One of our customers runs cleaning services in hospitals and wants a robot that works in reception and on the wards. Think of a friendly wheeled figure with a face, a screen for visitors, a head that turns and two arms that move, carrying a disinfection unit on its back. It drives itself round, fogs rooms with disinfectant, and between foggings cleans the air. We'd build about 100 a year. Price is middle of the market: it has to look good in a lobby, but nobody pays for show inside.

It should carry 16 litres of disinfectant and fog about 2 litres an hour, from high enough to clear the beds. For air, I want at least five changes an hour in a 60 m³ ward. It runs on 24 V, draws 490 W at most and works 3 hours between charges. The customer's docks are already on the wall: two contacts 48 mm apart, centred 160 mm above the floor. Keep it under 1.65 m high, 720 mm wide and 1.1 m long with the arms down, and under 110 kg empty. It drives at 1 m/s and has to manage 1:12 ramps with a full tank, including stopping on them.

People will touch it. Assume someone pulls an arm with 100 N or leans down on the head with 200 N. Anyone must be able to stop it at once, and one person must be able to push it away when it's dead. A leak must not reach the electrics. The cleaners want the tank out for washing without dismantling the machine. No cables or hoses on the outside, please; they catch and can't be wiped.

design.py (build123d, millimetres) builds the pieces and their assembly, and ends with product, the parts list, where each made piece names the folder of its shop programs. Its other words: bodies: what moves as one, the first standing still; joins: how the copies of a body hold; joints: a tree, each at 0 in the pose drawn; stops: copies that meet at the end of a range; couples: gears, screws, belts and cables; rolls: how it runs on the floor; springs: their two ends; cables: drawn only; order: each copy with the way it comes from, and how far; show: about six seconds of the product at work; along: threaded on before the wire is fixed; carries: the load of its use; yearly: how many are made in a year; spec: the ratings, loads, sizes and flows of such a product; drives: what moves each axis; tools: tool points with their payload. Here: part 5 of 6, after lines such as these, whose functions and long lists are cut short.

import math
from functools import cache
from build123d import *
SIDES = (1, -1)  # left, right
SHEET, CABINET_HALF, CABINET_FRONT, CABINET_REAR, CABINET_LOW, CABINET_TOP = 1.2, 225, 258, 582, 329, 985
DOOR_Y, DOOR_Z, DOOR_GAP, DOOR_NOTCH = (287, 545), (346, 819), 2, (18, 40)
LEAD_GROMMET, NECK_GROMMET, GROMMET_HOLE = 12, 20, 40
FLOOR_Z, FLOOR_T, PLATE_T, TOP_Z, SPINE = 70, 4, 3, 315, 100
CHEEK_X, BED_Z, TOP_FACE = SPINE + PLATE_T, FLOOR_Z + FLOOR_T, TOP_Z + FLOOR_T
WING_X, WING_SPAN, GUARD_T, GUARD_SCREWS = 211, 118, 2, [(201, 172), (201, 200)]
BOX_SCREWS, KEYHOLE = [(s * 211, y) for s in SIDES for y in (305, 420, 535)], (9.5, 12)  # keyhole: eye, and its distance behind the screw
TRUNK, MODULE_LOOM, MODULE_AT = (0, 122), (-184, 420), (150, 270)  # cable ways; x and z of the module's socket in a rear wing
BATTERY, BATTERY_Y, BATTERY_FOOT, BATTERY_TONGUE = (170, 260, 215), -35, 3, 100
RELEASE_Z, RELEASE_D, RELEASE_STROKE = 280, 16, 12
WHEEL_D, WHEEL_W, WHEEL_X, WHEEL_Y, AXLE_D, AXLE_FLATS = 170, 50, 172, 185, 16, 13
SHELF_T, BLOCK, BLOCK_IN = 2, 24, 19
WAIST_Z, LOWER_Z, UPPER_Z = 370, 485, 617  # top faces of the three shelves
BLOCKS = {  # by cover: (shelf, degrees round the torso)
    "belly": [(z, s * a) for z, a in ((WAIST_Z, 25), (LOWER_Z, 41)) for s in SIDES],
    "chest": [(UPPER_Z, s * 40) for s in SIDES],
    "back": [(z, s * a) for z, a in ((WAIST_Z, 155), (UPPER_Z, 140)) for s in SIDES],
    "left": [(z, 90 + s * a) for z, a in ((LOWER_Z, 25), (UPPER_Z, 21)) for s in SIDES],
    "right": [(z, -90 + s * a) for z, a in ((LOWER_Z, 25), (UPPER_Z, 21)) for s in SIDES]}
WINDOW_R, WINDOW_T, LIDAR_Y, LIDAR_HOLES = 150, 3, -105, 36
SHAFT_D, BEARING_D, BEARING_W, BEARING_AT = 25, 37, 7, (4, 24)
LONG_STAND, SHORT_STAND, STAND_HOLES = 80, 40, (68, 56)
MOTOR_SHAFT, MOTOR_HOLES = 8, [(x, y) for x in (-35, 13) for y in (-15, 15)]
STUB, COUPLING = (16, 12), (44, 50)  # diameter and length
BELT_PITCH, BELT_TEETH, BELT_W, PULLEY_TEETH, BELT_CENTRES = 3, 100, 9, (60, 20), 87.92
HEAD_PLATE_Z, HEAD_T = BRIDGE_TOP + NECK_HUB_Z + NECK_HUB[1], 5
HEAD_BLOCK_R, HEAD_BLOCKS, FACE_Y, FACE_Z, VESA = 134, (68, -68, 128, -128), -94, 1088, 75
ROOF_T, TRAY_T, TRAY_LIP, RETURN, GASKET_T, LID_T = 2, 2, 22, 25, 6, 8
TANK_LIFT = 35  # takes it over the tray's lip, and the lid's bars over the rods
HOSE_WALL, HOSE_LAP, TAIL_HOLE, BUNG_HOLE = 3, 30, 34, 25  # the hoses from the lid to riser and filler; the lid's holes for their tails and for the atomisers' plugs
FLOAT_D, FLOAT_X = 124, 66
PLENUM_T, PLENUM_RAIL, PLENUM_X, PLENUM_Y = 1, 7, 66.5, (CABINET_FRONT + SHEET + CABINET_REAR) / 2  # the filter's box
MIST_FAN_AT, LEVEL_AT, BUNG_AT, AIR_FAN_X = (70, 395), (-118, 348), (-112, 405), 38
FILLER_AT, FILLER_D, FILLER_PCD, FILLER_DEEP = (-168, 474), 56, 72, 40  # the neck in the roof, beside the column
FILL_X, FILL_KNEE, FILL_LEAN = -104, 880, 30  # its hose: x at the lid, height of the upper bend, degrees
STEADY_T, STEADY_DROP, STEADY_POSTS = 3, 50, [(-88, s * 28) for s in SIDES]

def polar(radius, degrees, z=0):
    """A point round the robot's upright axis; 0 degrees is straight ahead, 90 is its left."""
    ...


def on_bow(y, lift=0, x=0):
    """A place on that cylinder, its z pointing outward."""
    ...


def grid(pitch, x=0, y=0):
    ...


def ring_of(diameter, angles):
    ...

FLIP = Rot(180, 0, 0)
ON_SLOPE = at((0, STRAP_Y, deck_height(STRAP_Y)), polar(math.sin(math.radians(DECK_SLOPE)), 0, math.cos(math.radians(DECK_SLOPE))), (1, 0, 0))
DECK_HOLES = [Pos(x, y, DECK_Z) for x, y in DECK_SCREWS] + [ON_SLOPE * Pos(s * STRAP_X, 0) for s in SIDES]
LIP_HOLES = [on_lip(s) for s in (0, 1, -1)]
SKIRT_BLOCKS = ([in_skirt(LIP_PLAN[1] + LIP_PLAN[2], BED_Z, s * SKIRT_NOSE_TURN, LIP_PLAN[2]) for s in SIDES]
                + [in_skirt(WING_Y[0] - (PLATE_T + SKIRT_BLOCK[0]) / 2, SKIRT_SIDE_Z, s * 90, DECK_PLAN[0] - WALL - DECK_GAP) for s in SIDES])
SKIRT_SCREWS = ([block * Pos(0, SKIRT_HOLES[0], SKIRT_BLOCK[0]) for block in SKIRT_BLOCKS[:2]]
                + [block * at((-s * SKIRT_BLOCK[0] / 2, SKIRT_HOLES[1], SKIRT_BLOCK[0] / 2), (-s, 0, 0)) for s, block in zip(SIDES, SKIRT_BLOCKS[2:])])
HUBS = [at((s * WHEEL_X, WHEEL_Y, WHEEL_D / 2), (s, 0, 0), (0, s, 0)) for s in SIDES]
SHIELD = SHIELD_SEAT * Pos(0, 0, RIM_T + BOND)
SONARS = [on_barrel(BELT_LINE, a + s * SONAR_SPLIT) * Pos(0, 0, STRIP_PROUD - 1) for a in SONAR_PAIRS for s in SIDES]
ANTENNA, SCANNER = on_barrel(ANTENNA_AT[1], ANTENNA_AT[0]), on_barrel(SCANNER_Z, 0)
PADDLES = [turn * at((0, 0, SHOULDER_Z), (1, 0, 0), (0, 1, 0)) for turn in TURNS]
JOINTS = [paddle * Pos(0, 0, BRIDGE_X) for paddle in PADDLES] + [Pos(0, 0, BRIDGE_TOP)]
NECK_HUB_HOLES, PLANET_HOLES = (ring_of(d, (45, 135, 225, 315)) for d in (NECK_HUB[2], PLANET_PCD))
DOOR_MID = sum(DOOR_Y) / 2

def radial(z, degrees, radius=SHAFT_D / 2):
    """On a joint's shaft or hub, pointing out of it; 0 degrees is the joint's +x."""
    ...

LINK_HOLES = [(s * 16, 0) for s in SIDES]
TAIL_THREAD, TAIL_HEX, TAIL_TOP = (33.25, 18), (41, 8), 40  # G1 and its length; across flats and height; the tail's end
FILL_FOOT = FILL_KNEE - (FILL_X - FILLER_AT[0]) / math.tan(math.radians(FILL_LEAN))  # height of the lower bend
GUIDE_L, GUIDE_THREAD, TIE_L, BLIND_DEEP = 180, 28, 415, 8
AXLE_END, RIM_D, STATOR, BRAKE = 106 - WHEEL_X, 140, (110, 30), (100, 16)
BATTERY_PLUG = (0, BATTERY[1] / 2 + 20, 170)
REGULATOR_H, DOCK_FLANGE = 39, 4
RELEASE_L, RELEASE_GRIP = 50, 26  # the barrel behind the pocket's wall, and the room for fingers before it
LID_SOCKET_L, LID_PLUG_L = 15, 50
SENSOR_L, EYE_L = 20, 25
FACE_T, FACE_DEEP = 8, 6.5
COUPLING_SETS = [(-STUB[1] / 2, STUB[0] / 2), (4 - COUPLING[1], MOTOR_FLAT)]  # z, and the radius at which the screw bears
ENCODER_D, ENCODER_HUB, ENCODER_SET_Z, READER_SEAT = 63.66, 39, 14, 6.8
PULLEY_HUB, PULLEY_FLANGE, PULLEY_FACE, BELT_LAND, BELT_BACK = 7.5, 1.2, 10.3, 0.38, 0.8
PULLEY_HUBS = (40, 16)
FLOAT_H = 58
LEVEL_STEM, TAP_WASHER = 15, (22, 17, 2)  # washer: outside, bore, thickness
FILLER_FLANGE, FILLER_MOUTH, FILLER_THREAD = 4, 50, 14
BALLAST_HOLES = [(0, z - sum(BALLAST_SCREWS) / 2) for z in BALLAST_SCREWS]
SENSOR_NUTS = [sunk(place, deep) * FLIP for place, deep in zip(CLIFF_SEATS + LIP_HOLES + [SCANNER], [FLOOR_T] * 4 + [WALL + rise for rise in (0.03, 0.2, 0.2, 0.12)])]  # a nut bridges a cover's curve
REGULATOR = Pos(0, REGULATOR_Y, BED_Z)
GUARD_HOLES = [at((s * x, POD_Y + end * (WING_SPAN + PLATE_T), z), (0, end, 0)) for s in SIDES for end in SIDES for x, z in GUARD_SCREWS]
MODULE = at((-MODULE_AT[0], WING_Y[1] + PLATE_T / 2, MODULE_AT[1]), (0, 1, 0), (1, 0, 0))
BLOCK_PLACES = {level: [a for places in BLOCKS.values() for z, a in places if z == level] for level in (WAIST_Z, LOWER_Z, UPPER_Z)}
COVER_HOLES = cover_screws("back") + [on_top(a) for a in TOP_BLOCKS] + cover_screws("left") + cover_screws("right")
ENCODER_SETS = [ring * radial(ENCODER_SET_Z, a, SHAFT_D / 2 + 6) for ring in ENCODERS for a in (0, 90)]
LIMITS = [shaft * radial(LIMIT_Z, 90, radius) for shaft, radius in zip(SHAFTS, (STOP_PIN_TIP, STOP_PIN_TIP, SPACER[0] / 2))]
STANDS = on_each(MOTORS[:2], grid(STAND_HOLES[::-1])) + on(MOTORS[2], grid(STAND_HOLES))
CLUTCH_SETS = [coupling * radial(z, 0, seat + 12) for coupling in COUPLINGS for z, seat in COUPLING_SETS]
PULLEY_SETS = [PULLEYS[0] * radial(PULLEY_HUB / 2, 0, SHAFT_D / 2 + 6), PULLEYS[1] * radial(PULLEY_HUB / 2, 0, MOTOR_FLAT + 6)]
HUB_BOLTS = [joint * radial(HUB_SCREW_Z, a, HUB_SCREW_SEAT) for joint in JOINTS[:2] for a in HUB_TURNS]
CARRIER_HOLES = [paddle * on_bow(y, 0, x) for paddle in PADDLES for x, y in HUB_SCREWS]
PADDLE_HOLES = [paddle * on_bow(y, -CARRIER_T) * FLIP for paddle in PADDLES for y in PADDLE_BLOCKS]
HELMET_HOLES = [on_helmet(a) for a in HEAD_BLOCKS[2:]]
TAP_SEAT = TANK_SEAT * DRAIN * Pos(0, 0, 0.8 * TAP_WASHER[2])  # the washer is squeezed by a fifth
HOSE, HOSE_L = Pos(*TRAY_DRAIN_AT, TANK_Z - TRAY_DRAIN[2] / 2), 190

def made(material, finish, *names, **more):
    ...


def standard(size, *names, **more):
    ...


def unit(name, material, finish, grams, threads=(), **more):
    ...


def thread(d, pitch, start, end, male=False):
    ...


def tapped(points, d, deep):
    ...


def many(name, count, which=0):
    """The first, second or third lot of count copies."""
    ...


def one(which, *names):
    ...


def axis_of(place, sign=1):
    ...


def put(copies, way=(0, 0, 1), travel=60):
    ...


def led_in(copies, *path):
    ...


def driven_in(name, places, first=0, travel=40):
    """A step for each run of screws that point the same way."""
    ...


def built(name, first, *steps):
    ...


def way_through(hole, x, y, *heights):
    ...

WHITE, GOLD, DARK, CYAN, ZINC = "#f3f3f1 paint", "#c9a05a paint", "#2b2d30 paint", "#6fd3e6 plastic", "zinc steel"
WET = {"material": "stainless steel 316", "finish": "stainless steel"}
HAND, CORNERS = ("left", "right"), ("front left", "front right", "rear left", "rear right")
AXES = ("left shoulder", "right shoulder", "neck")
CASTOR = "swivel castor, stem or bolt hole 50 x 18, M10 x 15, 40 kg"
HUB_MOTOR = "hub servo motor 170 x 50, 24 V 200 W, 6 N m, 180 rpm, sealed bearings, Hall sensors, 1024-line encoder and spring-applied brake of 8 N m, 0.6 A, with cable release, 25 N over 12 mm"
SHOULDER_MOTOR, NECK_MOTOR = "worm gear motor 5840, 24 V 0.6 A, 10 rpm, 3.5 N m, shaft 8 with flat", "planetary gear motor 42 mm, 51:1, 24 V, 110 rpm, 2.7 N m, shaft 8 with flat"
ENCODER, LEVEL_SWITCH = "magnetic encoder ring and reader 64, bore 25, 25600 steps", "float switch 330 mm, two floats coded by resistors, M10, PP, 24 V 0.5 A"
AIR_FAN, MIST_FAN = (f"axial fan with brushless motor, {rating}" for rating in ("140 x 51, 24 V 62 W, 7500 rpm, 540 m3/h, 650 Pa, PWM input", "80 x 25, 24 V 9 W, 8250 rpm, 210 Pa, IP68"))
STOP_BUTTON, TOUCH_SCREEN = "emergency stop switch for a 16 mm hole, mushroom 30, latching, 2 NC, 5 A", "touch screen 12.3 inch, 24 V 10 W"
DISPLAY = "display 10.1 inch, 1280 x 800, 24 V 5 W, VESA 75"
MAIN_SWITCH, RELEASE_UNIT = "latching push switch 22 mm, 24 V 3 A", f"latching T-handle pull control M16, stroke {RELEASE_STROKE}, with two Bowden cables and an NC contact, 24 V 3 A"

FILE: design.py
LID_SOCKET, HOSE_TAIL = "potted M12 A flange socket with four pigtails, M16 x 1.5, IP67, 4 A", "tank connector G1 with hose tail 32, PP, with EPDM seal and back nut"
LOOM_GLAND, FILLER_UNIT = "cable gland M25, IP68, with EPDM seal, insert for seven leads and lock nut", "flanged tank filler for a 57 mm hole and a 32 mm hose, PP, with EPDM seals and locking cap"
MODULE_PLUG, WIFI, TAP = "circular connector M20, 12 poles, 10 A, keyed, with plug", "Wi-Fi stub aerial 2.4 GHz, bulkhead", "drain cock G3/8, PP, with hose tail 13, back nut and pick-up elbow"

PIECES = {
    **made("mild steel S235", DARK, "Floor plate", "Cheek", "Top plate", "Front wing", "Rear wing", "Pivot lug", "Pivot rib", "Spring bracket", "Nose strap", "Battery stop", "Dock plate",
           "Release pocket", "Foot plate", "Post", "Waist plate", "Lower shelf", "Upper shelf", "Shoulder bridge", "Shoulder cheek"),
    **made("mild steel S235", ZINC, "Axle clamp"),
    **made("mild steel S235", WHITE, "Cabinet spacer", "Tray drain"),
    **made("steel DC01", WHITE, "Cabinet wall", "Cabinet roof", "Drip tray", "Socket bracket", "Door stop", "Side door", "Door hook"),
    **made("aluminium 5052-H32", WHITE, "Wheel guard", "Pod plate", "Lower box", "Rear panel", "Column", "Duct cover", "Nozzle plate"),
    **made("aluminium 5052-H32", DARK, "Head frame", "Fan shield"),
    **made("aluminium 5052-H32", "aluminium", "Motor plate", "Neck plate", "Filter box"),
    **made("aluminium 6063-T6", WHITE, "Lid bar"),
    **made("aluminium 6061-T6", DARK, "Paddle carrier"),
    **made("aluminium 6061-T6", "aluminium", "Swing arm", "Cross bar", "Bearing housing", "Bearing spacer", "Neck hub"),
    **made("stainless steel 303", "stainless steel", "Pivot pin", "Shoulder shaft", "Neck shaft"),
    **made("stainless steel 316", "stainless steel", "Riser"),
    **made("spring steel", "blackened steel", "Suspension spring"),
    **made("PTFE", "white plastic", "Lamp steady"),
    **made("acetal (POM)", "white plastic", "Bump sleeve"),
    **made("ABS", WHITE, "Skirt", "Wheel pod", "Belly panel", "Chest shell", "Back shell", "Side panel", "Chest shield", "Helmet front", "Helmet back"),
    **made("ABS", WHITE, "Cap dish", "Cap dome"),  # painted inside too, against the lamps' light
    **made("ABS", GOLD, "Deck", "Deck infill", "Paddle"),
    **made("ABS", "black plastic", "Shield rim"),
    **made("PC", "#1c1d21 plastic", "Visor"),  # smoked: the lit face shows through
    **made("PETG", GOLD, "Paddle hub"),
    **made("acrylic", "#141518 plastic", "Lidar window"),
    **made("acrylic", CYAN, "Light ring"),
    **made("resin", CYAN, "Chevron lens"),
    **made("PA12", CYAN, "Ear ring"),
    **made("PA12", GOLD, "Ear disc"),
    **made("PA12", WHITE, "Sensor strip", "Shoulder boss"),
    **made("ABS", "white plastic", "Waist block", "Lower block", "Upper block", "Top block", "Paddle block", "Skirt block"),
    **made("PA12", "white plastic", "Cap post"),
    **made("ABS", "black plastic", "Head block"),
    **made("HDPE", "white plastic", "Tank"),
    **made("PP", "white plastic", "Tank lid", "Float link", "Nozzle collar", "Nozzle"),
    **made("foam", "black rubber", "Tank gasket"),  # closed-cell EPDM
    **made("FR4", "green", "Control board"),

    # Screws of the running gear, the three joints and the lower box's flanges, and all set screws, go in with thread locker.
    **standard("ISO7380 M3x6", "Lidar screw"), **standard("ISO7380 M3x8", "Holder screw"), **standard("ISO7380 M3x14", "Board screw"), **standard("ISO7380 M4x6", "Ballast screw"),
    **standard("ISO7380 M4x8", "Guard screw", "Box lock screw", "Deck screw", "Infill screw", "Computer screw", "Motor screw", "Panel screw", "Column screw", "Filter box screw"),
    **standard("ISO7380 M4x10", "Switchgear screw", "Pod screw", "Dock screw", "Regulator screw", "Display screw"), **standard("ISO7380 M6x20", "Clamp screw"),
    **standard("ISO4762 M3x10", "Reader screw"), **standard("ISO4762 M4x10", "Standoff screw", "Steady screw"),
    **standard("ISO4762 M4x12", "Housing screw", "Top block screw", "Head screw"), **standard("ISO4762 M4x16", "Boss screw", "Neck screw"),
    **standard("ISO4762 M4x30", "Block screw", "Skirt screw"), **standard("ISO4762 M4x35", "Head block screw"), **standard("ISO4762 M5x10", "Limit screw"), **standard("ISO4762 M6x20", "Hub screw"),
    **standard("ISO4762 M6x12", "Battery screw", "Frame screw"), **standard("ISO4762 M6x25", "Cross bar screw"),
    **standard("ISO4032 M4", "Box nut"), **standard("ISO4035 M8x1", "Sensor nut"), **standard("STANDOFF M4x12", "Box standoff"),
    **standard("ISO4026 M4x6", "Encoder set screw", "Pulley set screw"), **standard("ISO4026 M5x12", "Clutch set screw"),
    **standard("TAPPING 2.9x6.5", "Speaker screw"), **standard("TAPPING 3.5x9.5", "Duct screw", "Dish screw"), **standard("TAPPING 3.5x16", "Carrier screw"),
    **standard("TAPPING 3.5x13", "Cover screw", "Rim screw", "Paddle screw", "Helmet screw", "Collar screw", "Cap screw"),
    **standard("ISO10511 M4", "Steady nut"), **standard("ISO7040 M8", "Droop nut"),
    **standard("ISO7380 M4x10", "Link screw", "Filler screw", **WET), **standard("ISO4762 M4x45", "Mist fan screw", **WET),
    **standard("ISO4762 M4x60", "Air fan screw", **WET), **standard("ISO4762 M6x40", "Lid screw", **WET), **standard("ISO4026 M5x12", "Nozzle set screw", **WET),
    # A jam nut locks each tie rod in the tray; the wing nut draws the lid's bar down on a lock nut, which sets the gasket's squeeze.
    **standard(f"ROD M6x{TIE_L}", "Tie rod", **WET), **standard("ISO7089 M6", "Tie washer", **WET), **standard("ISO7040 M6", "Tie nut", **WET),
    **standard("ISO4032 M6", "Jam nut", **WET), **standard("DIN315 M6", "Wing nut", **WET),
    **standard("CLINCH M3", "Board nut", "Holder nut"), **standard("CLINCH M6", "Frame nut", "Battery nut"),
    **standard("CLINCH M4", "Cheek nut", "Guard nut", "Pod nut", "Dock nut", "Regulator nut", "Skirt nut", "Block nut", "Computer nut", "Head nut", "Panel nut", "Roof nut", "Filler nut", "Air fan nut"),
    **standard("DIN6799 9", "Pin clip"), **standard("BEARING 6805", "Bearing outer ring", "Bearing inner ring"),
    "Stop pin": unit("hardened dowel pin 8 m6 x 35 with pulling thread M5, steel, ISO 8735", "bearing steel 100Cr6", "steel", 12.5),
    "Castor nut": unit("serrated flange nut M10, class 8, zinc plated, DIN 6923", "steel", ZINC, 13, [thread(10, 1.5, (0, 0, 0), (0, 0, 10))]),
    "Guide bolt": unit(f"hexagon bolt DIN 931 M8 x {GUIDE_L}, class 8.8, zinc plated", "steel", ZINC, 76, [thread(8, 1.25, (0, 0, GUIDE_THREAD - GUIDE_L), (0, 0, -GUIDE_L), True)]),
    "Cabinet screw": unit("hex flange bolt M6 x 12, class 8.8, zinc plated, DIN 6921", "steel", ZINC, 7.5, [thread(6, 1, (0, 0, -2), (0, 0, -12), True)]),
    "Box screw": unit("slotted pan head screw with shoulder DIN 923 M4 x 5", "steel", ZINC, 2.4, [thread(4, 0.7, (0, 0, -1), (0, 0, -6), True)]),
    "Tray nut": unit("blind self-clinching nut M6, stainless", "stainless steel", "stainless steel", 3.5, [thread(6, 1, (0, 0, -0.9), (0, 0, BLIND_DEEP))]),
    "Rear nut": unit("thin nut M18 x 1, 24 across flats", "brass", "nickel", 8, [thread(18, 1, (0, 0, 0), (0, 0, 4))]),
    "Drain hose": unit(f"EPDM hose 35 x 3, {HOSE_L} long", "rubber EPDM", "black rubber", 82),
    "Hose clip": unit("ear clamp 41, 7 wide", "stainless steel", "stainless steel", 5, flexible=True),
    "Door magnet": unit("flat pot magnet 16 x 4.5, ferrite, 18 N", "steel", ZINC, 4.5),
    "Shaft circlip": unit("shaft circlip DIN 471 25 x 1.2, groove 23.9 x 1.3", "spring steel", "blackened steel", 1.8, flexible=True),
    "Bore circlip": unit("open retaining ring without lugs, bore 37 x 1.5, groove 39 x 1.6", "spring steel", "blackened steel", 4, flexible=True),
    "Pivot bush": unit("flanged plain bush 12 x 14 x 12, flange 20, plastic", "acetal", "grey plastic", 0.9),
    "Lead bush": unit("flanged cable bush for a 10 mm hole, bore 7, 4 long", "PA6", "black plastic", 0.3),
    "Board spacer": unit("round spacer M3 x 8, bore 3.2, outside 6, nylon", "PA6", "white plastic", 0.2),
    **{name: unit(f"brass standoff M4 x {length}, male and female", "brass", "brass", grams,
                  [thread(4, 0.7, (0, 0, 0), (0, 0, -8), True), thread(4, 0.7, (0, 0, length), (0, 0, length - 8))])
       for name, length, grams in (("Shoulder standoff", LONG_STAND, 29), ("Steady post", STEADY_DROP, 18), ("Neck standoff", SHORT_STAND, 14.4))},
    "Fan spacer": unit("aluminium round spacer M4 x 10, plain, outside 8", "aluminium", "aluminium", 1),
    "Tap washer": unit("flat seal G3/8, 22 x 17 x 2, EPDM", "rubber EPDM", "black rubber", 0.4),
    "Lead bung": unit(f"slit EPDM cable bung for a {BUNG_HOLE} mm hole and two leads of 4 mm", "rubber EPDM", "black rubber", 11, flexible=True),
    "Tank stop": unit("rubber buffer 20 x 15, EPDM, with stainless stud M6 x 10", "rubber EPDM", "black rubber", 11, [thread(6, 1, (0, 0, 0), (0, 0, -TRAY_T - BLIND_DEEP), True)]),
    "Riser hose": unit("EPDM hose 32 x 3, 102 long", "rubber EPDM", "black rubber", 39),
    "Filler hose": unit("EPDM hose 32 x 3, 250 long", "rubber EPDM", "black rubber", 95),
    "Wing clip": unit("worm hose clip 25 to 40, 9 wide, with wing key, stainless", "stainless steel", "stainless steel", 20),
    "Lead saddle": unit("cable saddle 26 x 10, tapped M4, PTFE", "PTFE", "white plastic", 7, tapped([(0, 0)], 4, 6)),
    **{name: unit(f"rubber grommet for a {hole} mm hole, {hole} x {bore}, {panel} mm panel", "rubber EPDM", "black rubber", grams, flexible=True) for name, hole, bore, panel, grams in (
        ("Trunk grommet", GROMMET_HOLE, 32, FLOOR_T, 8), ("Shelf grommet", GROMMET_HOLE, 32, SHELF_T, 7), ("Roof grommet", GROMMET_HOLE, 32, ROOF_T, 7),
        ("Lead grommet", LEAD_GROMMET, 8, ROOF_T, 0.8), ("Guard grommet", LEAD_GROMMET, 8, GUARD_T, 0.8), ("Neck grommet", NECK_GROMMET, 15, HEAD_T, 2.3),
        ("Box grommet", NECK_GROMMET, 15, PLENUM_T, 1.6))},

    "Castor head": unit(CASTOR, ZINC, ZINC, 37, [thread(10, 1.5, (0, 0, 0), (0, 0, 15), True)]),
    "Castor fork": unit(CASTOR, ZINC, ZINC, 57),
    "Castor wheel": unit(CASTOR, "rubber", "#3a3c40 plastic", 32),
    "Hub stator": unit(HUB_MOTOR, "steel", "steel", 1500),
    "Hub brake": unit(HUB_MOTOR, "steel", "steel", 650),
    "Brake rod": unit(HUB_MOTOR, "steel", "steel", 3),
    "Hub rotor": unit(HUB_MOTOR, "aluminium", DARK, 1150),
    "Tyre": unit(HUB_MOTOR, "polyurethane", "black rubber", 400),
    "Battery": unit("LiFePO4 battery 25.6 V 60 Ah, 60 A, with protection board, thermistor, shunt and charge gauge, charger detection, RS-485, switch input and one keyed plug", "steel", "#33507a paint", 13000),
    "Regulator": unit("potted buck-boost DC-DC converter, 24 V 20 A from 18 to 36 V", "aluminium", "aluminium", 550),
    "Hub driver": unit("two-axis hub servo driver 24 V, 2 x 15 A, 30 A peak, RS-485, stop input that shuts its bridges", "aluminium", "black paint", 430),
    "Contactor": unit("DC contactor 50 A, coil 24 V 6 W", "PA6", "black plastic", 180),
    "Main fuse": unit("MIDI fuse 40 A 32 V in a covered holder", "PA6", "black plastic", 45),
    "Branch fuse": unit("MIDI fuse 20 A 32 V in a covered holder", "PA6", "black plastic", 45),
    "Charge guard": unit("blocking diode module 40 V 30 A, with a 20 A fuse", "aluminium", "black paint", 70),
    "Dock block": unit("charging contact block, 2 plated copper pads, 30 V 20 A", "PA6", "black plastic", 90),
    "Main switch": unit(MAIN_SWITCH, "stainless steel", "stainless steel", 35, [thread(22, 1, (0, 0, 0), (0, 0, -20), True)]),
    "Switch nut": unit(MAIN_SWITCH, "brass", "nickel", 4, [thread(22, 1, (0, 0, 0), (0, 0, 3))]),
    "Brake release": unit(RELEASE_UNIT, "stainless steel", "stainless steel", 55, [thread(RELEASE_D, 1, (0, 0, 0), (0, 0, -RELEASE_L), True)]),
    "Release handle": unit(RELEASE_UNIT, "PA6", "red plastic", 60),
    "Release nut": unit(RELEASE_UNIT, "brass", "nickel", 7, [thread(RELEASE_D, 1, (0, 0, 0), (0, 0, 4))]),
    **{name: unit(f"{kind}, M{d}, 5 V 0.15 W, RS-485, with keyed plugs", "PC", finish, grams, [thread(d, 1, (0, 0, 0), (0, 0, -length), True)]) for name, kind, finish, grams, d, length in (
        ("Toe sensor", "time-of-flight range sensor 1.2 m", "black plastic", 4, 8, SENSOR_L), ("Cliff sensor", "time-of-flight range sensor 0.3 m", "black plastic", 4, 8, SENSOR_L),
        ("Floor scanner", "time-of-flight sensor of 8 x 8 zones under a dome, 4 m, aimed 35 degrees down", "chrome", 6, 8, SENSOR_L),
        ("Rear sonar", "ultrasonic range sensor 2.5 m, beam 80 degrees", "black plastic", 18, 18, EYE_L), ("Dock receiver", "infrared docking sensor", "black plastic", 14, 18, EYE_L))},
    "Pod lamp": unit("COB LED ring 200 x 186, 24 V 3 W, self-adhesive", "FR4", CYAN, 13),
    "Ear lamp": unit("LED ring 112 x 98, 24 V 1.5 W, self-adhesive", "FR4", CYAN, 7),
    "Chevron lamp": unit("LED module 24 x 24, 24 V 1 W, self-adhesive", "FR4", CYAN, 4),
    "Lidar": unit("lidar scanner 70 x 41, 20 m, 5 V 2.5 W, USB", "PC", "black plastic", 190, tapped(grid((LIDAR_HOLES,) * 2), 3, 5)),
    "Computer": unit("fanless ARM computer 24 V 15 W, 2 GB, Wi-Fi, two displays, audio amplifier", "aluminium", "black paint", 650),
    "Screen module": unit(TOUCH_SCREEN, "steel", "black paint", 560),

    "Screen glass": unit(TOUCH_SCREEN, "glass", "#2f8fd8 plastic", 240),
    "Camera": unit("camera module 2 megapixel, USB, 5 V 1 W", "PC", "black plastic", 8),
    "Sonar": unit("ultrasonic ranging probe 22 mm, 40 kHz, 5 V 0.1 W", "ABS", "black plastic", 9),
    "Antenna": unit(WIFI, "ABS", "black plastic", 9, [thread(6, 0.75, (0, 0, 0), (0, 0, -12), True)]),
    "Antenna nut": unit(WIFI, "brass", "brass", 0.5, [thread(6, 0.75, (0, 0, 0), (0, 0, 2))]),
    "Face display": unit(DISPLAY, "steel", "black paint", 300, tapped(grid((VESA, VESA)), 4, FACE_DEEP)),
    "Face glass": unit(DISPLAY, "glass", "#f7dfc4 plastic", 80),
    "Speaker": unit("loudspeaker 52 mm square, 4 ohm, 5 W", ZINC, "black paint", 106),
    "Shoulder gearmotor": unit(SHOULDER_MOTOR, "zinc alloy", "zinc", 390, tapped(MOTOR_HOLES, 4, -6)),
    "Shoulder motor shaft": unit(SHOULDER_MOTOR, "steel", "steel", 19),
    "Slip coupling": unit("friction torque limiter with jaw coupling 44 x 50, bores 8 and 16, set by its maker to 4 N m", "aluminium", "aluminium", 190,
                          [thread(5, 0.8, (COUPLING[0] / 2, 0, z), (max(seat, MOTOR_SHAFT / 2), 0, z)) for z, seat in COUPLING_SETS]),
    "Neck gearmotor": unit(NECK_MOTOR, "steel", "steel", 690, tapped(PLANET_HOLES, 4, -8)),
    "Neck motor shaft": unit(NECK_MOTOR, "steel", "steel", 11.8),
    "Encoder ring": unit(ENCODER, "mild steel S235", "blackened steel", 254, [thread(4, 0.7, *[radial(ENCODER_SET_Z, a, d / 2).position for d in (ENCODER_HUB, SHAFT_D)]) for a in (0, 90)]),
    "Encoder reader": unit(ENCODER, "zinc", "zinc", 32),
    **{name: unit(f"timing pulley HTD 3M, {PULLEY_TEETH[k]} teeth, 9 mm belt, bore {bore}", "aluminium 6061", "aluminium", grams, [thread(4, 0.7, (bore / 2, 0, PULLEY_HUB / 2), (PULLEY_HUBS[k] / 2, 0, PULLEY_HUB / 2))])
       for k, (name, bore, grams) in enumerate((("Neck pulley", SHAFT_D, 85), ("Motor pulley", MOTOR_SHAFT, 10)))},
    "Belt": unit(f"timing belt round-tooth {BELT_PITCH} mm, {BELT_W} wide, endless, {BELT_PITCH * BELT_TEETH} long, {BELT_TEETH} teeth", "rubber", "black rubber", 6, flexible=True),
    "Module socket": unit(MODULE_PLUG, "PA6", "black plastic", 45, [thread(20, 1, (0, 0, 0), (0, 0, -13), True)]),
    "Socket nut": unit(MODULE_PLUG, "PA6", "black plastic", 2, [thread(20, 1, (0, 0, 0), (0, 0, 4))]),
    "Loom gland": unit(LOOM_GLAND, "PA6", "grey plastic", 18, [thread(25, 1.5, (0, 0, 0), (0, 0, -9), True)]),
    "Gland nut": unit(LOOM_GLAND, "PA6", "grey plastic", 2, [thread(25, 1.5, (0, 0, 0), (0, 0, 5))]),
    "Lid socket": unit(LID_SOCKET, "brass", "nickel", 21, [thread(16, 1.5, (0, 0, 0), (0, 0, -LID_SOCKET_L), True), thread(12, 1, (0, 0, 4), (0, 0, -5))]),
    "Lid socket nut": unit(LID_SOCKET, "brass", "nickel", 2.8, [thread(16, 1.5, (0, 0, 0), (0, 0, 3))]),
    "Lid plug": unit("M12 A plug, 4 pins, moulded on its lead, IP67, 4 A", "PA6", "black plastic", 23, [thread(12, 1, (0, 0, 4), (0, 0, -4.5), True)]),
    "Hose tail": unit(HOSE_TAIL, "PP", "grey plastic", 20, [thread(TAIL_THREAD[0], 2.309, (0, 0, 0), (0, 0, -TAIL_THREAD[1]), True)]),
    "Tail nut": unit(HOSE_TAIL, "PP", "grey plastic", 4, [thread(TAIL_THREAD[0], 2.309, (0, 0, 0), (0, 0, TAIL_HEX[1]))]),
    "Pick up elbow": unit(TAP, "PP", "grey plastic", 4),
    "Drain tap": unit(TAP, "PP", "grey plastic", 17, [thread(16.66, 1.337, (0, 0, 0), (0, 0, -12), True)]),
    "Tap nut": unit(TAP, "PP", "grey plastic", 1, [thread(16.66, 1.337, (0, 0, 0), (0, 0, 5))]),
    "Atomiser": unit("ultrasonic atomiser, 3 discs, 1.1 L/h, 24 V 60 W, with its own dry-run cut-out, on a ring float", "stainless steel 316", "stainless steel", 260,
                     [thread(4, 0.7, *[(LINK_HOLES[0][0] - FLOAT_X, 0, FLOAT_H - z) for z in (0, 8)])]),
    "Level switch": unit(LEVEL_SWITCH, "PP", "white plastic", 30, [thread(10, 1.5, (0, 0, 0), (0, 0, LEVEL_STEM), True)]),
    "Level nut": unit(LEVEL_SWITCH, "PP", "white plastic", 0.4, [thread(10, 1.5, (0, 0, 0), (0, 0, 5))]),
    "Filler neck": unit(FILLER_UNIT, "PP", "white plastic", 45, [thread(FILLER_MOUTH, 3, (0, 0, FILLER_FLANGE), (0, 0, -FILLER_THREAD))]),
    "Filler plug": unit(FILLER_UNIT, "PP", "white plastic", 60, [thread(FILLER_MOUTH, 3, (0, 0, 0), (0, 0, -FILLER_THREAD), True)]),
    "Air filter": unit("pleated panel filter G4, 200 x 320 x 25, 55 Pa at 360 m3/h", "PP", "white plastic", 180),
    "Fan guard": unit("wire finger guard for a 140 mm fan", "steel", "chrome", 45),
    "Mist fan frame": unit(MIST_FAN, "PBT-GF30", "black plastic", 75),
    "Mist fan rotor": unit(MIST_FAN, "PBT-GF30", "dark grey plastic", 35),
    "Air fan frame": unit(AIR_FAN, "aluminium", "black paint", 540),
    "Air fan rotor": unit(AIR_FAN, "PBT-GF30", "dark grey plastic", 250),
    "Stop body": unit(STOP_BUTTON, "PA6", "black plastic", 10, [thread(16, 1, (0, 0, -0.5), (0, 0, -9.5), True)]),
    "Stop head": unit(STOP_BUTTON, "PA6", "red plastic", 6),
    "Stop nut": unit(STOP_BUTTON, "PA6", "grey plastic", 1.5, [thread(16, 1, (0, 0, 0), (0, 0, 4))]),
    "Lamp holder": unit("lamp holder 2G11, upright, 2 A", "PBT-GF30", "white plastic", 25),
    "UV lamp": unit("UV-C lamp 24 W, 2G11, 320 long", "glass", "clear", 70),
    "Ballast": unit("electronic ballast 24 V DC, 2 x 24 W, with isolated output that shuts down on a lamp fault", "aluminium", "aluminium", 130, tapped(BALLAST_HOLES, 4, 6)),
}


HARD_STOPS = many("Stop pin", 2) + ["Limit screw-1"]


def turning(k):
    """What turns with the shaft of a shoulder or the neck."""
    return many("Bearing inner ring", 2, k) + many("Encoder set screw", 2, k) + one(k, "Bearing spacer", "Shaft circlip", "Encoder ring") + [HARD_STOPS[k]]


BODIES = {
    "base": ["Floor plate-1"],
    **{f"{corner} swivel": one(k, "Castor fork") for k, corner in enumerate(CORNERS)},
    **{f"{corner} roller": one(k, "Castor wheel") for k, corner in enumerate(CORNERS)},
    "swing": [copy for name, count in (("Swing arm", 2), ("Cross bar", 1), ("Cross bar screw", 8), ("Pivot bush", 4), ("Hub stator", 2), ("Hub brake", 2), ("Axle clamp", 2), ("Clamp screw", 8))
              for copy in many(name, count)],
    "brake release": ["Release handle-1"],
    **{f"{hand} brake rod": one(k, "Brake rod") for k, hand in enumerate(HAND)},
    **{f"{hand} wheel": one(k, "Hub rotor", "Tyre") for k, hand in enumerate(HAND)},
    # A shoulder's motor shaft stands in one body with its paddle, though the coupling slips when that is forced
    **{AXES[k]: turning(k) + one(k, "Shoulder motor shaft", "Slip coupling") + many("Clutch set screw", 2, k)
       + one(k, "Shoulder shaft", "Paddle hub", "Paddle carrier", "Lead bush", "Chevron lamp", "Paddle", "Chevron lens") + many("Hub screw", 2, k)
       + many("Carrier screw", 4, k) + many("Paddle block", 3, k) + many("Paddle screw", 3, k) for k in (0, 1)},
    "neck": turning(2) + one(0, "Neck shaft", "Neck pulley", "Pulley set screw", "Neck hub", "Neck screw", "Head frame", "Neck grommet", "Face display", "Face glass", "Helmet front", "Visor", "Helmet back")
    + [copy for name, count in (("Head screw", 4), ("Head nut", 4), ("Head block", 4), ("Head block screw", 4), ("Display screw", 4), ("Helmet screw", 2), ("Ear ring", 2), ("Speaker", 2),
                                ("Speaker screw", 8), ("Ear lamp", 2), ("Ear disc", 2)) for copy in many(name, count)],
    "neck motor": ["Neck motor shaft-1", "Motor pulley-1", "Pulley set screw-2"],
    "mist fan": ["Mist fan rotor-1"],
    "air fan": ["Air fan rotor-1"],
    "stop button": ["Stop head-1"],
    "chest stop button": ["Stop head-2"],
}


def joined(how, first, *others):
    return [[first, other, how] for other in others]


def block_copies(cover):
    names = {WAIST_Z: "Waist block", LOWER_Z: "Lower block", UPPER_Z: "Upper block"}
    return [f"{names[z]}-{BLOCK_PLACES[z].index(a) + 1}" for z, a in BLOCKS[cover]]


def block_nuts(level):
    return [f"Block nut-{n + 1}" for n, z in enumerate(z for z, angles in BLOCK_PLACES.items() for _ in angles) if z == level]


SHELF_NUTS = {"Waist plate": block_nuts(WAIST_Z), "Lower shelf": block_nuts(LOWER_Z) + many("Board nut", 4), "Upper shelf": block_nuts(UPPER_Z) + many("Computer nut", 4)}
FLOOR_NUTS = many("Battery nut", 2) + many("Regulator nut", 4) + many("Skirt nut", 2)
JOINS = [
    # MIG fillets on chassis and frame; TIG stitches and spot welds on the cabinet, and tight seams in the tray
    *joined("weld", "Floor plate-1", *many("Cheek", 2), *many("Pivot lug", 2), "Battery stop-1"),
    *joined("weld", "Release pocket-1", "Dock plate-1", "Top plate-1"),
    *[j for k in (0, 1) for j in joined("weld", f"Cheek-{k + 1}", "Top plate-1", "Dock plate-1", *one(k, "Nose strap", "Front wing", "Rear wing", "Spring bracket"))],
    *[j for k in (0, 1) for j in joined("weld", f"Pivot rib-{k + 1}", "Top plate-1", *one(k, "Cheek", "Pivot lug"))],
    *[j for k in (0, 1) for j in joined("weld", f"Rear wing-{k + 1}", "Top plate-1", *one(k, "Spring bracket"))],
    *[j for post in many("Post", 4) for j in joined("weld", post, "Foot plate-1", "Waist plate-1", "Lower shelf-1", "Upper shelf-1", "Shoulder bridge-1")],
    *joined("weld", "Shoulder bridge-1", *many("Shoulder cheek", 2)),
    *joined("weld", "Cabinet wall-1", "Cabinet roof-1", "Drip tray-1", "Socket bracket-1", *many("Door stop", 2)),
    *joined("weld", "Drip tray-1", "Tray drain-1", *many("Cabinet spacer", 4)),
    *joined("weld", "Side door-1", *many("Door hook", 2)),
    *[j for k in (0, 1) for j in joined("press", f"Cheek-{k + 1}", *many("Cheek nut", 6, k)) + joined("press", f"Wheel guard-{k + 1}", *many("Guard nut", 4, k), *many("Pod nut", 3, k))],
    *[j for shelf, nuts in SHELF_NUTS.items() for j in joined("press", f"{shelf}-1", *nuts)],
    *joined("press", "Top plate-1", *many("Frame nut", 4)),
    *joined("press", "Drip tray-1", *many("Tray nut", 6)),
    *joined("press", "Floor plate-1", *FLOOR_NUTS),
    *[[f"Front wing-{k + 1}", f"Skirt nut-{k + 3}", "press"] for k in (0, 1)],
    *joined("press", "Dock plate-1", *many("Dock nut", 2), *many("Box standoff", 2)),
    *joined("press", "Cabinet wall-1", *many("Panel nut", 6)),
    *joined("press", "Head frame-1", *many("Head nut", 4)),
    *joined("press", "Cabinet roof-1", *many("Roof nut", 6), *many("Holder nut", 4), *many("Filler nut", 3), *many("Air fan nut", 6)),
    *[j for k in (0, 1) for j in joined("press", f"Swing arm-{k + 1}", *many("Pivot bush", 2, k))],
    *[j for k, shaft in enumerate(many("Shoulder shaft", 2) + ["Neck shaft-1"]) for j in joined("press", shaft, *many("Bearing inner ring", 2, k))],
    ["Drain hose-1", "Tray drain-1", "press"], ["Drain hose-1", "Hose clip-1", "clamp"],
    *joined("press", "Riser hose-1", "Hose tail-1", "Riser-1"), *joined("clamp", "Riser hose-1", "Wing clip-1", "Wing clip-3"),
    *joined("press", "Filler hose-1", "Hose tail-2", "Filler neck-1"), *joined("clamp", "Filler hose-1", "Wing clip-2", "Wing clip-4"),
    ["Tank lid-1", "Lead bung-1", "press"], ["Pick up elbow-1", "Drain tap-1", "press"],
    *[one(k, "Shoulder shaft", "Stop pin") + ["press"] for k in (0, 1)],
    *[one(k, "Lamp holder", "UV lamp") + ["press"] for k in (0, 1)],  # the holder's own springs latch the lamp's base
    # methacrylate adhesive; the LED lamps are self-adhesive, and the screen sits on foam tape
    *joined("glue", "Skirt-1", *many("Skirt block", 4)),
    ["Waist plate-1", "Lidar window-1", "glue"],
    *joined("glue", "Belly panel-1", *block_copies("belly")),
    *joined("glue", "Chest shell-1", *block_copies("chest"), "Sensor strip-1"),
    *joined("glue", "Sensor strip-1", *many("Sonar", 6)),
    *joined("glue", "Chest shield-1", "Shield rim-1", "Screen module-1", "Camera-1"),
    *joined("glue", "Helmet front-1", "Visor-1", *many("Head block", 2)),
    *joined("glue", "Cap dome-1", *many("Cap post", 4)),
    *[j for k in (0, 1) for j in joined("glue", f"Wheel pod-{k + 1}", *one(k, "Light ring", "Pod lamp")) + joined("glue", f"Ear ring-{k + 1}", *one(k, "Ear disc", "Ear lamp"))
      + joined("glue", f"Paddle-{k + 1}", *one(k, "Chevron lens"), *many("Paddle block", 3, k)) + joined("glue", f"Paddle carrier-{k + 1}", *one(k, "Lead bush", "Chevron lamp"))
      + joined("glue", f"Door stop-{k + 1}", *many("Door magnet", 2, k))],
    *[j for half in ("Helmet front-1", "Helmet back-1") for j in joined("snap", half, *many("Ear ring", 2))],
    *[[panel, ring, "snap"] for panel, ring in (("Top plate-1", "Trunk grommet-1"), ("Head frame-1", "Neck grommet-1"), ("Cabinet roof-1", "Roof grommet-1"),
                                                ("Cabinet roof-1", "Lead grommet-1"), ("Filter box-1", "Box grommet-1"), *zip(many("Wheel guard", 2), many("Guard grommet", 2)),
                                                *zip(one(0, *SHELF_NUTS, "Lower shelf", "Upper shelf"), many("Shelf grommet", 5)))],
    ["Filter box-1", "Air filter-1", "rests"],
    *joined("magnet", "Side door-1", *many("Door magnet", 4)),
    *joined("rests", "Tank-1", *many("Atomiser", 2)),  # in use they float, at the same depth whatever the level
]

FRONT, REAR, LEFT, RIGHT, ABOVE, BELOW = (0, -1, 0), (0, 1, 0), (1, 0, 0), (-1, 0, 0), (0, 0, 1), (0, 0, -1)
OUT, IN = (LEFT, RIGHT), (RIGHT, LEFT)


def swing_steps(k):
    name = HAND[k]
    return [
        built(f"{name} arm", f"Swing arm-{k + 1}", put(f"Pivot bush-{2 * k + 1}", LEFT, 20), put(f"Pivot bush-{2 * k + 2}", RIGHT, 20)),
        led_in(f"@{name} arm", (0, 60, 0), (0, 0, -60)),
        put(one(k, "Pivot pin"), IN[k]),
        put(one(k, "Pin clip"), ABOVE, 30),
        built(f"{name} spring", one(k, "Suspension spring"), put(one(k, "Bump sleeve"), ABOVE, 80)),
        put(f"@{name} spring", OUT[k], 120),
        put(one(k, "Guide bolt"), BELOW, 190),
        put(one(k, "Droop nut"), ABOVE, 120),
    ]


def wheel_steps(k):
    name = HAND[k]
    return [
        put(one(k, "Hub stator", "Hub brake", "Brake rod", "Hub rotor", "Tyre"), OUT[k], 100),
        put(one(k, "Axle clamp"), BELOW, 20),
        put(many("Clamp screw", 4, k), BELOW, 30),
        put(many("Switchgear screw", 6, k), OUT[k], 130),
        built(f"{name} guard", f"Wheel guard-{k + 1}", *driven_in("Guard nut", [place * FLIP for place in GUARD_HOLES[4 * k:4 * k + 4]], 4 * k, 15),
              put(many("Pod nut", 3, k), IN[k], 30), put(one(k, "Guard grommet"), OUT[k], 20)),
        put(f"@{name} guard", OUT[k]),
        *driven_in("Guard screw", GUARD_HOLES[4 * k:4 * k + 4], 4 * k, 15),
        built(f"{name} pod", f"Wheel pod-{k + 1}", put(one(k, "Pod lamp"), OUT[k], 20), put(one(k, "Light ring"), OUT[k], 20)),
    ]


def pod_steps(k):
    return [put(f"@{HAND[k]} pod", OUT[k]), put(one(k, "Pod plate"), OUT[k], 100), put(many("Pod screw", 3, k), OUT[k], 100)]


def joint_steps(k):
    name, out, back = AXES[k], axis_of(JOINTS[k]), axis_of(JOINTS[k], -1)
    shaft, motor = (one(k, "Shoulder shaft"), one(k, "Shoulder gearmotor", "Shoulder motor shaft")) if k < 2 else (["Neck shaft-1"], ["Neck gearmotor-1", "Neck motor shaft-1"])
    on_shaft = [put("Neck pulley-1", back, 30), *driven_in("Pulley set screw", PULLEY_SETS[:1], 0, 20)] * (k == 2)
    on_motor = [put("Motor pulley-1", out, 30), *driven_in("Pulley set screw", PULLEY_SETS[1:], 1, 20)] if k == 2 else [
        put(one(k, "Slip coupling"), out, 20), put(one(2 * k + 1, "Clutch set screw"), CLUTCH_SETS[2 * k + 1], 40)]
    return [
        # Built up on the shaft. For pressing its greased stop pin, a shoulder's shaft lies in a V-block at each end of the housing, which hangs free: no force goes through the balls.
        built(f"{name} bearings", shaft, put(one(2 * k + 1, "Bearing outer ring", "Bearing inner ring"), back, 90), put(one(k, "Bearing spacer"), back, 90),
              put(one(2 * k, "Bearing outer ring", "Bearing inner ring"), back, 90), put(one(k, "Shaft circlip"), back),
              put(one(k, "Bearing housing"), back, 90), put(one(k, "Bore circlip"), out), put(HARD_STOPS[k], LIMITS[k], 40)),
        put(f"@{name} bearings", out),
        put(many("Housing screw", 4, k), out),
        put(one(k, "Encoder ring"), back, 45),
        *driven_in("Encoder set screw", ENCODER_SETS[2 * k:2 * k + 2], 2 * k, 30),
        put(one(k, "Encoder reader"), back, 30),
        put(many("Reader screw", 2, k), back, 30),
        *on_shaft,
        built(f"{name} drive", motor, put(one(k, "Motor plate") if k < 2 else "Neck plate-1", out, 30), put(many("Motor screw", 4, k), out, 20), *on_motor),
        *([led_in(one(4 * k + n, "Shoulder standoff"), Vector(back) * 12, (0, math.copysign(150, place.position.Y), 0)) for n, place in enumerate(STANDS[4 * k:4 * k + 4])]
          if k < 2 else [put(many("Neck standoff", 4), back)]),
        led_in(f"@{name} drive", Vector(back) * (STUB[1] + 1), (0, 0, -120), (220 * SIDES[k], 0, 0)) if k < 2 else led_in(f"@{name} drive", (0, 0, -45), (0, 200, 0)),
        led_in(many("Standoff screw", 4, k), Vector(back) * 11, (0, 0, -170), (220 * SIDES[k], 0, 0)) if k < 2 else put(many("Standoff screw", 4, k), back, 15),
        *driven_in("Clutch set screw", CLUTCH_SETS[2 * k:2 * k + 1], 2 * k),
        *[{"put": ["Belt-1"], "in_place": "wound"}] * (k == 2),  # looped over both pulleys while the motor plate is slack in its slots
    ]


def arm_steps(k):
    name = HAND[k]
    return [
        put(one(k, "Shoulder boss"), OUT[k], 80),
        put(many("Boss screw", 2, k), OUT[k], 70),
        built(f"{name} paddle skin", f"Paddle-{k + 1}", put(one(k, "Chevron lens") + many("Paddle block", 3, k), IN[k], 80)),
        built(f"{name} paddle", f"Paddle hub-{k + 1}", put(one(k, "Paddle carrier"), OUT[k], 30), *driven_in("Carrier screw", CARRIER_HOLES[4 * k:4 * k + 4], 4 * k),
              put(one(k, "Lead bush"), PADDLES[k] * on_bow(0), 20), put(one(k, "Chevron lamp"), OUT[k], 20), put(f"@{name} paddle skin", OUT[k]), *driven_in("Paddle screw", PADDLE_HOLES[3 * k:3 * k + 3], 3 * k, 20)),
        put(f"@{name} paddle", OUT[k]),
        *driven_in("Hub screw", HUB_BOLTS[2 * k:2 * k + 2], 2 * k, 60),
    ]


def ear_steps(k):
    return [built(f"{HAND[k]} ear", f"Ear ring-{k + 1}", put(one(k, "Ear lamp"), IN[k], 30), put(one(k, "Speaker"), OUT[k], 40), put(many("Speaker screw", 4, k), OUT[k], 20),
                  put(one(k, "Ear disc"), OUT[k], 20)), put(f"@{HAND[k]} ear", OUT[k])]


ORDER = [
    {"put": ["Floor plate-1"]},
    *[step for k, hand in enumerate(HAND) for step in (built(f"{hand} cheek", one(k, "Cheek"), put(many("Cheek nut", 6, k), IN[k], 20)), put(f"@{hand} cheek"))],
    *[put(one(k, name), OUT[k]) for name in ("Pivot rib", "Rear wing", "Spring bracket") for k in (0, 1)],
    put(many("Pivot lug", 2) + ["Battery stop-1"], ABOVE),
    *[step for k, hand in enumerate(HAND) for step in (built(f"{hand} wing", one(k, "Front wing"), put(one(k + 2, "Skirt nut"), REAR, 20)), put(f"@{hand} wing", OUT[k]))],
    put(many("Nose strap", 2), ON_SLOPE),
    built("dock plate", "Dock plate-1", put(many("Dock nut", 2) + many("Box standoff", 2), FRONT, 20)),
    put("@dock plate", REAR),
    put("Release pocket-1", ABOVE, 20),
    built("top plate", "Top plate-1", put(many("Frame nut", 4), BELOW, 20)),
    put("@top plate"),
    put(FLOOR_NUTS, BELOW, 20),
    put("Trunk grommet-1", ABOVE, 20),
    *[put(one(k, "Castor head", "Castor fork", "Castor wheel"), BELOW, 30) for k in range(4)],
    *[led_in(one(k, "Castor nut"), (0, 0, 15), (150 * SIDES[k % 2], 0, 0)) for k in range(4)],
    put(many("Cliff sensor", 4), BELOW, 30),
    put(many("Sensor nut", 4), ABOVE, 30),
    put("Regulator-1", ABOVE, 260),
    put(many("Regulator screw", 4), ABOVE, 260),
    put(["Dock block-1", "Main switch-1", "Dock receiver-1", "Module socket-1"] + many("Rear sonar", 2), REAR),
    put(["Brake release-1", "Release handle-1"], REAR, 90),
    put(many("Dock screw", 2), REAR, 20),
    put(["Switch nut-1", "Release nut-1", "Socket nut-1"] + many("Rear nut", 3), FRONT),
    put(["Hub driver-1", "Charge guard-1"], LEFT, 130),
    put(["Contactor-1", "Main fuse-1", "Branch fuse-1"], RIGHT, 130),
    *swing_steps(0), *swing_steps(1),
    put("Cross bar-1", LEFT, 290),
    *[led_in(many("Cross bar screw", 4, k), (0, 0, 30), (150 * s, 0, 0)) for k, s in enumerate(SIDES)],
    *wheel_steps(0), *wheel_steps(1),
    *pod_steps(0), *pod_steps(1),
    put("Deck infill-1", ABOVE, 20),
    put(many("Infill screw", 2), ABOVE, 20),

    *[built(shelf.lower(), f"{shelf}-1", put(nuts, BELOW, 20)) for shelf, nuts in SHELF_NUTS.items()],
    built("torso frame", "Foot plate-1", put(many("Post", 4)), *[put(f"@{shelf.lower()}", ABOVE, 600) for shelf in SHELF_NUTS],
          put("Shoulder bridge-1"), put(many("Shoulder cheek", 2), BELOW), put(many("Shelf grommet", 5), ABOVE, 20), put("Lidar-1", BELOW), put(many("Lidar screw", 4), ABOVE, 20), put("Lidar window-1", BELOW)),
    put("@torso frame"),
    put(many("Frame screw", 4), ABOVE, 70),
    put(many("Board spacer", 4), ABOVE, 20),
    led_in("Control board-1", (0, 0, 5), (0, -230, 0)),
    put(many("Board screw", 4), ABOVE, 30),
    put("Computer-1", FRONT, 230),
    put(many("Computer screw", 4), ABOVE, 60),
    *joint_steps(0), *joint_steps(1), *joint_steps(2),
    *[put(copy, polar(1, a)) for cover, places in BLOCKS.items() for copy, (z, a) in zip(block_copies(cover), places)],
    *[led_in(one(k, "Block screw"), (0, 0, 35), polar(120, a)) for k, a in enumerate(sum(BLOCK_PLACES.values(), []))],
    put(many("Top block", 4), ABOVE, 30),
    put(many("Top block screw", 4), ABOVE, 40),
    put("Belly panel-1", FRONT, 150),
    built("shield", "Chest shield-1", put(["Screen module-1", "Screen glass-1"], SHIELD * FLIP), put("Camera-1", SHIELD * FLIP),
          put(["Stop body-2", "Stop head-2"], SHIELD, 40), put("Stop nut-2", SHIELD * FLIP, 30), put("Shield rim-1", SHIELD * FLIP, 30)),
    built("chest", "Chest shell-1", put("@shield", SHIELD), put(many("Rim screw", 4), SHIELD * FLIP, 20), put("Floor scanner-1", SCANNER, 30), put("Sensor nut-8", SENSOR_NUTS[7], 30)),
    put("@chest", FRONT, 260),
    built("sonar strip", "Sensor strip-1", *driven_in("Sonar", SONARS, 0, 30)),
    put("@sonar strip", FRONT),
    built("back", "Back shell-1", put("Antenna-1", ANTENNA, 20), put("Antenna nut-1", ANTENNA * FLIP, 20)),
    put("@back", REAR, 260),
    *[put(one(k, "Side panel"), OUT[k], 130) for k in (0, 1)],
    *driven_in("Cover screw", COVER_HOLES, 0, 20),
    *arm_steps(0), *arm_steps(1),
    put("Neck hub-1", ABOVE, 30),
    put("Neck screw-1", REAR, 30),
    built("head frame", "Head frame-1", put(many("Head nut", 4), BELOW, 20), put("Neck grommet-1", ABOVE, 20)),
    put("@head frame"),
    put(many("Head screw", 4) + many("Head block", 4), ABOVE, 30),
    put(many("Head block screw", 4), ABOVE, 40),
    put(["Face display-1", "Face glass-1"], FRONT, 30),
    put(many("Display screw", 4), REAR, 20),
    built("face", "Helmet front-1", put("Visor-1", REAR, 200)),
    put("@face", FRONT, 200),
    put("Helmet back-1", REAR, 200),
    *driven_in("Helmet screw", HELMET_HOLES, 0, 20),
    *ear_steps(0), *ear_steps(1),

    # Battery, skirt and deck go on from the front under the finished torso, and come off the same way.
    put("Battery-1", FRONT, 500),
    put(many("Battery screw", 2), ABOVE, 30),
    built("skirt", "Skirt-1", *driven_in("Toe sensor", LIP_HOLES, 0, 30), *driven_in("Sensor nut", SENSOR_NUTS[4:7], 4, 30),
          *driven_in("Skirt block", [block * Rot(-90, 0, 0) for block in SKIRT_BLOCKS])),
    put("@skirt", FRONT, 450),
    *driven_in("Skirt screw", SKIRT_SCREWS),
    put("Deck-1", FRONT, 650),
    *driven_in("Deck screw", DECK_HOLES, 0, 20),

    built("floats", many("Atomiser", 2), put("Float link-1", ABOVE, 20), put(many("Link screw", 2), ABOVE, 20)),
    built("lid", "Tank lid-1", put("Level switch-1", BELOW, 20), put(["Level nut-1", "Lead bung-1"] + many("Hose tail", 2) + many("Lid bar", 2), ABOVE, 30),
          put(many("Tail nut", 2), BELOW, 20), put(many("Lid screw", 4), ABOVE, 50),
          put(["Mist fan frame-1", "Mist fan rotor-1"], ABOVE, 20), put(many("Fan spacer", 4), ABOVE, 20), put("Fan shield-1", ABOVE, 20), put(many("Mist fan screw", 4), ABOVE, 50)),
    built("fogger", "Tank-1", put("Tap washer-1", TAP_SEAT, 20), put("Drain tap-1", TAP_SEAT, 30), put("Tap nut-1", TAP_SEAT * FLIP, 30), put("Pick up elbow-1", TAP_SEAT * FLIP, 20),
          put("@floats", ABOVE, 380), put("Tank gasket-1", ABOVE, 20), put("@lid", ABOVE, 340)),
    built("duct", "Duct cover-1", put(["Ballast-1"] + many("Lead saddle", 2), RIGHT, 40), put(many("Ballast screw", 4), LEFT, 20)),
    built("spout", "Nozzle plate-1", put("Nozzle collar-1", LEFT, 30), put(many("Collar screw", 2), RIGHT, 20)),
    built("dome", "Cap dome-1", put(many("Cap post", 4), BELOW, 130)),
    built("dish", "Cap dish-1", put(many("Steady post", 2), BELOW, 20), put(many("Steady nut", 2), ABOVE, 30), put("Lamp steady-1", BELOW, 20), put(many("Steady screw", 2), BELOW, 20)),
    built("tray", "Drip tray-1", put(many("Tray nut", 6), BELOW, 20), put(many("Cabinet spacer", 4) + ["Tray drain-1"], BELOW, 20)),
    built("roof", "Cabinet roof-1", put(many("Roof nut", 6) + many("Holder nut", 4) + many("Filler nut", 3), BELOW, 20), put(many("Air fan nut", 6), ABOVE, 20)),
    built("filter box", "Filter box-1", put("Box grommet-1", RIGHT, 20)),
    built("riser hose", "Riser hose-1", put("Wing clip-1", BELOW, 40), put("Wing clip-3", ABOVE, 40)),
    *[built(f"tie rod {k + 1}", one(k, "Tie rod"), put(one(k, "Jam nut"), BELOW, 30), put(one(k, "Tie nut"), ABOVE, 50)) for k in range(4)],
    built("module", "Cabinet wall-1", put(many("Panel nut", 6), FRONT, 20), put("@tray", BELOW, 30), put(many("Door stop", 2), RIGHT, 30), put("Socket bracket-1", LEFT, 30), put("@roof", ABOVE, 130),
          put(many("Door magnet", 4), LEFT, 20), led_in(many("Lid socket", 4), (0, 0, -30), (30, 0, 0), (0, 130, 0)), led_in(many("Lid socket nut", 4), (0, 0, 30), (70, 0, 0), (0, 0, -60), (0, 130, 0)),
          led_in("Loom gland-1", (0, 0, 50), (40, 0, 0), (0, 200, 0)), put("Gland nut-1", BELOW, 20), put(["Stop body-1", "Stop head-1"], ABOVE, 40), led_in("Stop nut-1", (0, 0, -140), (0, 150, 0)),
          put(["Roof grommet-1", "Lead grommet-1"], ABOVE, 50), led_in("@filter box", (0, 0, -130), (0, 340, 0)), put(many("Filter box screw", 2), BELOW, 160),
          *[led_in(copies, (0, 0, -20), (PLENUM_X - AIR_FAN_X, 0, 0), (0, 0, -140), (0, 260, 0)) for copies in (["Air fan frame-1", "Air fan rotor-1"], "Fan guard-1")], put(many("Air fan screw", 4), BELOW, 170),
          put(many("Tie washer", 4) + many("Tank stop", 2), ABOVE, 40), *[led_in(f"@tie rod {n}", (0, 0, 45), (0, 340, 0)) for n in (2, 4, 1, 3)],
          led_in("@fogger", (0, 0, TANK_LIFT), (0, 340, 0)), put(many("Wing nut", 4), ABOVE, 20), led_in(many("Lid plug", 4), (0, 0, -20), (30, 0, 0), (0, 130, 0)),
          led_in("@riser hose", (0, 0, HOSE_LAP + 5), (0, 240, 0)), led_in("Filler hose-1", (0, 0, CABINET_TOP - FILL_KNEE), (FILLER_AT[0] - FILL_X, 0, FILL_KNEE - FILL_FOOT), (0, 0, 90)),
          {"put": ["Wing clip-2", "Wing clip-4"], "along": "Filler hose-1"},
          put(["Filler neck-1", "Filler plug-1"], ABOVE, 80), put(many("Filler screw", 3), ABOVE, 20), put("Riser-1", ABOVE, 320),
          put(many("Lamp holder", 2), ABOVE, 20), put(many("Holder screw", 4), ABOVE, 30), put(many("UV lamp", 2), ABOVE, 30),
          put("Column-1", ABOVE, 380), put(many("Column screw", 6), ABOVE, 390), put("@duct", LEFT, 40), put("@spout", LEFT, 120), put(many("Duct screw", 12), LEFT, 40),
          put("Nozzle-1", LEFT, 50), put("Nozzle set screw-1", BELOW, 20),
          put("@dish", ABOVE, 70), put(many("Dish screw", 3), ABOVE, 40), put("@dome", ABOVE, 60), put(many("Cap screw", 4), BELOW, 20)),
    put("@module", ABOVE, 40),
    put(many("Cabinet screw", 4), BELOW, 30),
    built("hose", "Drain hose-1", put("Hose clip-1", ABOVE, 20)),
    put("@hose", BELOW, 30),
    built("lower box", "Lower box-1", put(many("Box screw", 6), ABOVE, 20), put(many("Box nut", 6), BELOW, 20)),
    led_in("@lower box", (0, KEYHOLE[1], 0), (0, 0, -8), (0, 360, 0)),  # hung in its keyholes, and locked by two screws from the rear
    put(many("Box lock screw", 2), REAR, 20),
    built("door", "Side door-1", put(many("Door hook", 2), RIGHT, 20)),
    {**led_in("@door", (0, 0, 12), (40, 0, 0)), "turn": {"at": [CABINET_HALF - SHEET, DOOR_MID, DOOR_Z[0] + DOOR_GAP], "axis": list(REAR), "angle": 5}},
    put("Air filter-1", REAR, 340),
    put("Rear panel-1", REAR, 30),
    put(many("Panel screw", 6), REAR, 20),
]

# Rails. Cables are tied to cheeks and posts, and the ties are not drawn
#   25.6 V, 40 A: battery, through the main fuse. The main switch enables the battery's output.
#     The battery's own board counts the charge through its shunt, and gives state of charge, current and "charger present" on RS-485, by a lead to the control board.
#     The robot turns for its dock at 20 %, and docks again if no current flows in. Fog and air treatment run in turn, so a round of 3 h takes 1.1 of the 1.5 kWh.
#   29.2 V, 15 A: dock pads, charge guard, the battery's charging input. The guard's diode keeps the bare pads dead off the dock.
#   Drive rail, at the battery's voltage, 30 A: main fuse, contactor, hub driver; each hub motor by one cable with its phases, Hall sensors and encoder.
#   24 V, 15 A: main fuse, 20 A branch fuse, regulator, control board. Fuses there feed the computer with both displays (2.5 A), the LED lamps (1 A) and the stop loop (3 A).
#   Stop loop, 24 V, 2 A: through the brake release's contact and the two of each stop button, in series, to the hub driver's stop input and the board's relay, and, each by a MOSFET of its own,
#     to the contactor's coil (0.25 A), the two wheel brakes (1.2 A) and the mist fan (0.4 A).
#   Work rail, 24 V, 13 A: that relay, then a 4 A fuse each for the two atomisers (2.5 A) and the three H-bridges (0.7 A at a shoulder, 1.5 A at the neck),
#     and a 7 A fuse and one MOSFET for ballast (2.3 A) and air fan (2.6 A) together; a small MOSFET sets that fan's speed on its PWM lead.
#     So either button cuts all drives, fog and UV whatever the controller does, and the brakes close: 188 N at the tyres, against 90 N when full on a 1:12 ramp.
#     The handle at the rear opens both brakes by Bowden cables, with 60 N and no power, and stays out; the drives are then dead, and the robot can be pushed.
#   The tank's four leads end in M12 plugs; atomisers, mist fan and level switch each use another pair of pins, so a plug in the wrong socket does nothing.
#   5 V, 1 A: the board's converter, for its controller, the six sonars, the three encoders, which find their zero against a hard stop, and the sensors on RS-485:
#     the floor scanner, a front chain (two cliff and three toe sensors) and a rear chain (two sonars, the dock's receiver and two cliff sensors).
#   Lidar and camera hang on the computer's USB, the speakers on its amplifier. The level switch goes to an input of the board: empty stops the fog, full is called out.
#   Only the UV lamps' circuit is over 30 V. It is isolated in the ballast and runs in double-insulated PTFE leads for 1 kV, which bear UV-C; so no metal is earthed.
GEAR_X, COMPUTER_Z, LOOM = CHEEK_X + 15, UPPER_Z + 20, ring_of(10.6, range(0, 360, 60)) + [(0, 0)]
BATTERY_OUT = Vector(BATTERY_PLUG) + (0, BATTERY_Y, BED_Z)


def from_battery(x):
    return [BATTERY_OUT + (x, 0, 0), BATTERY_OUT + (x, 70, 0)]


def from_plug(lead, y, z):
    """One of the module's seven leads: from its plug, up through the gland in the tray and past the tank's lid."""
    (a, b), (x, deep), end = LOOM[lead], MODULE_LOOM, (MODULE * Pos(0, 0, 52)).position
    return [end + (a, 0, b), end + (a, 20, b), (x + a, deep - 48, end.Z + b), *way_through(MODULE_LOOM, a, -b, end.Z + b, 420), *way_through(MODULE_LOOM, -16, y, 520, z)]


def to_regulator(x, y, above):
    return [REGULATOR * Pos(x, y, REGULATOR_H + rise) for rise in (above, 0)]


def to_hub(k, y):
    """A free loop behind the cross bar, and under it to the axle's end; it rises and falls with the wheels."""
    x = SIDES[k] * (68 + 2 * y)
    return [(x, 310, 108), "swing", (x, WHEEL_Y + 58, WHEEL_D / 2), (x, WHEEL_Y + y, WHEEL_D / 2), Pos(0, y) * HUBS[k] * Pos(0, 0, AXLE_END)]
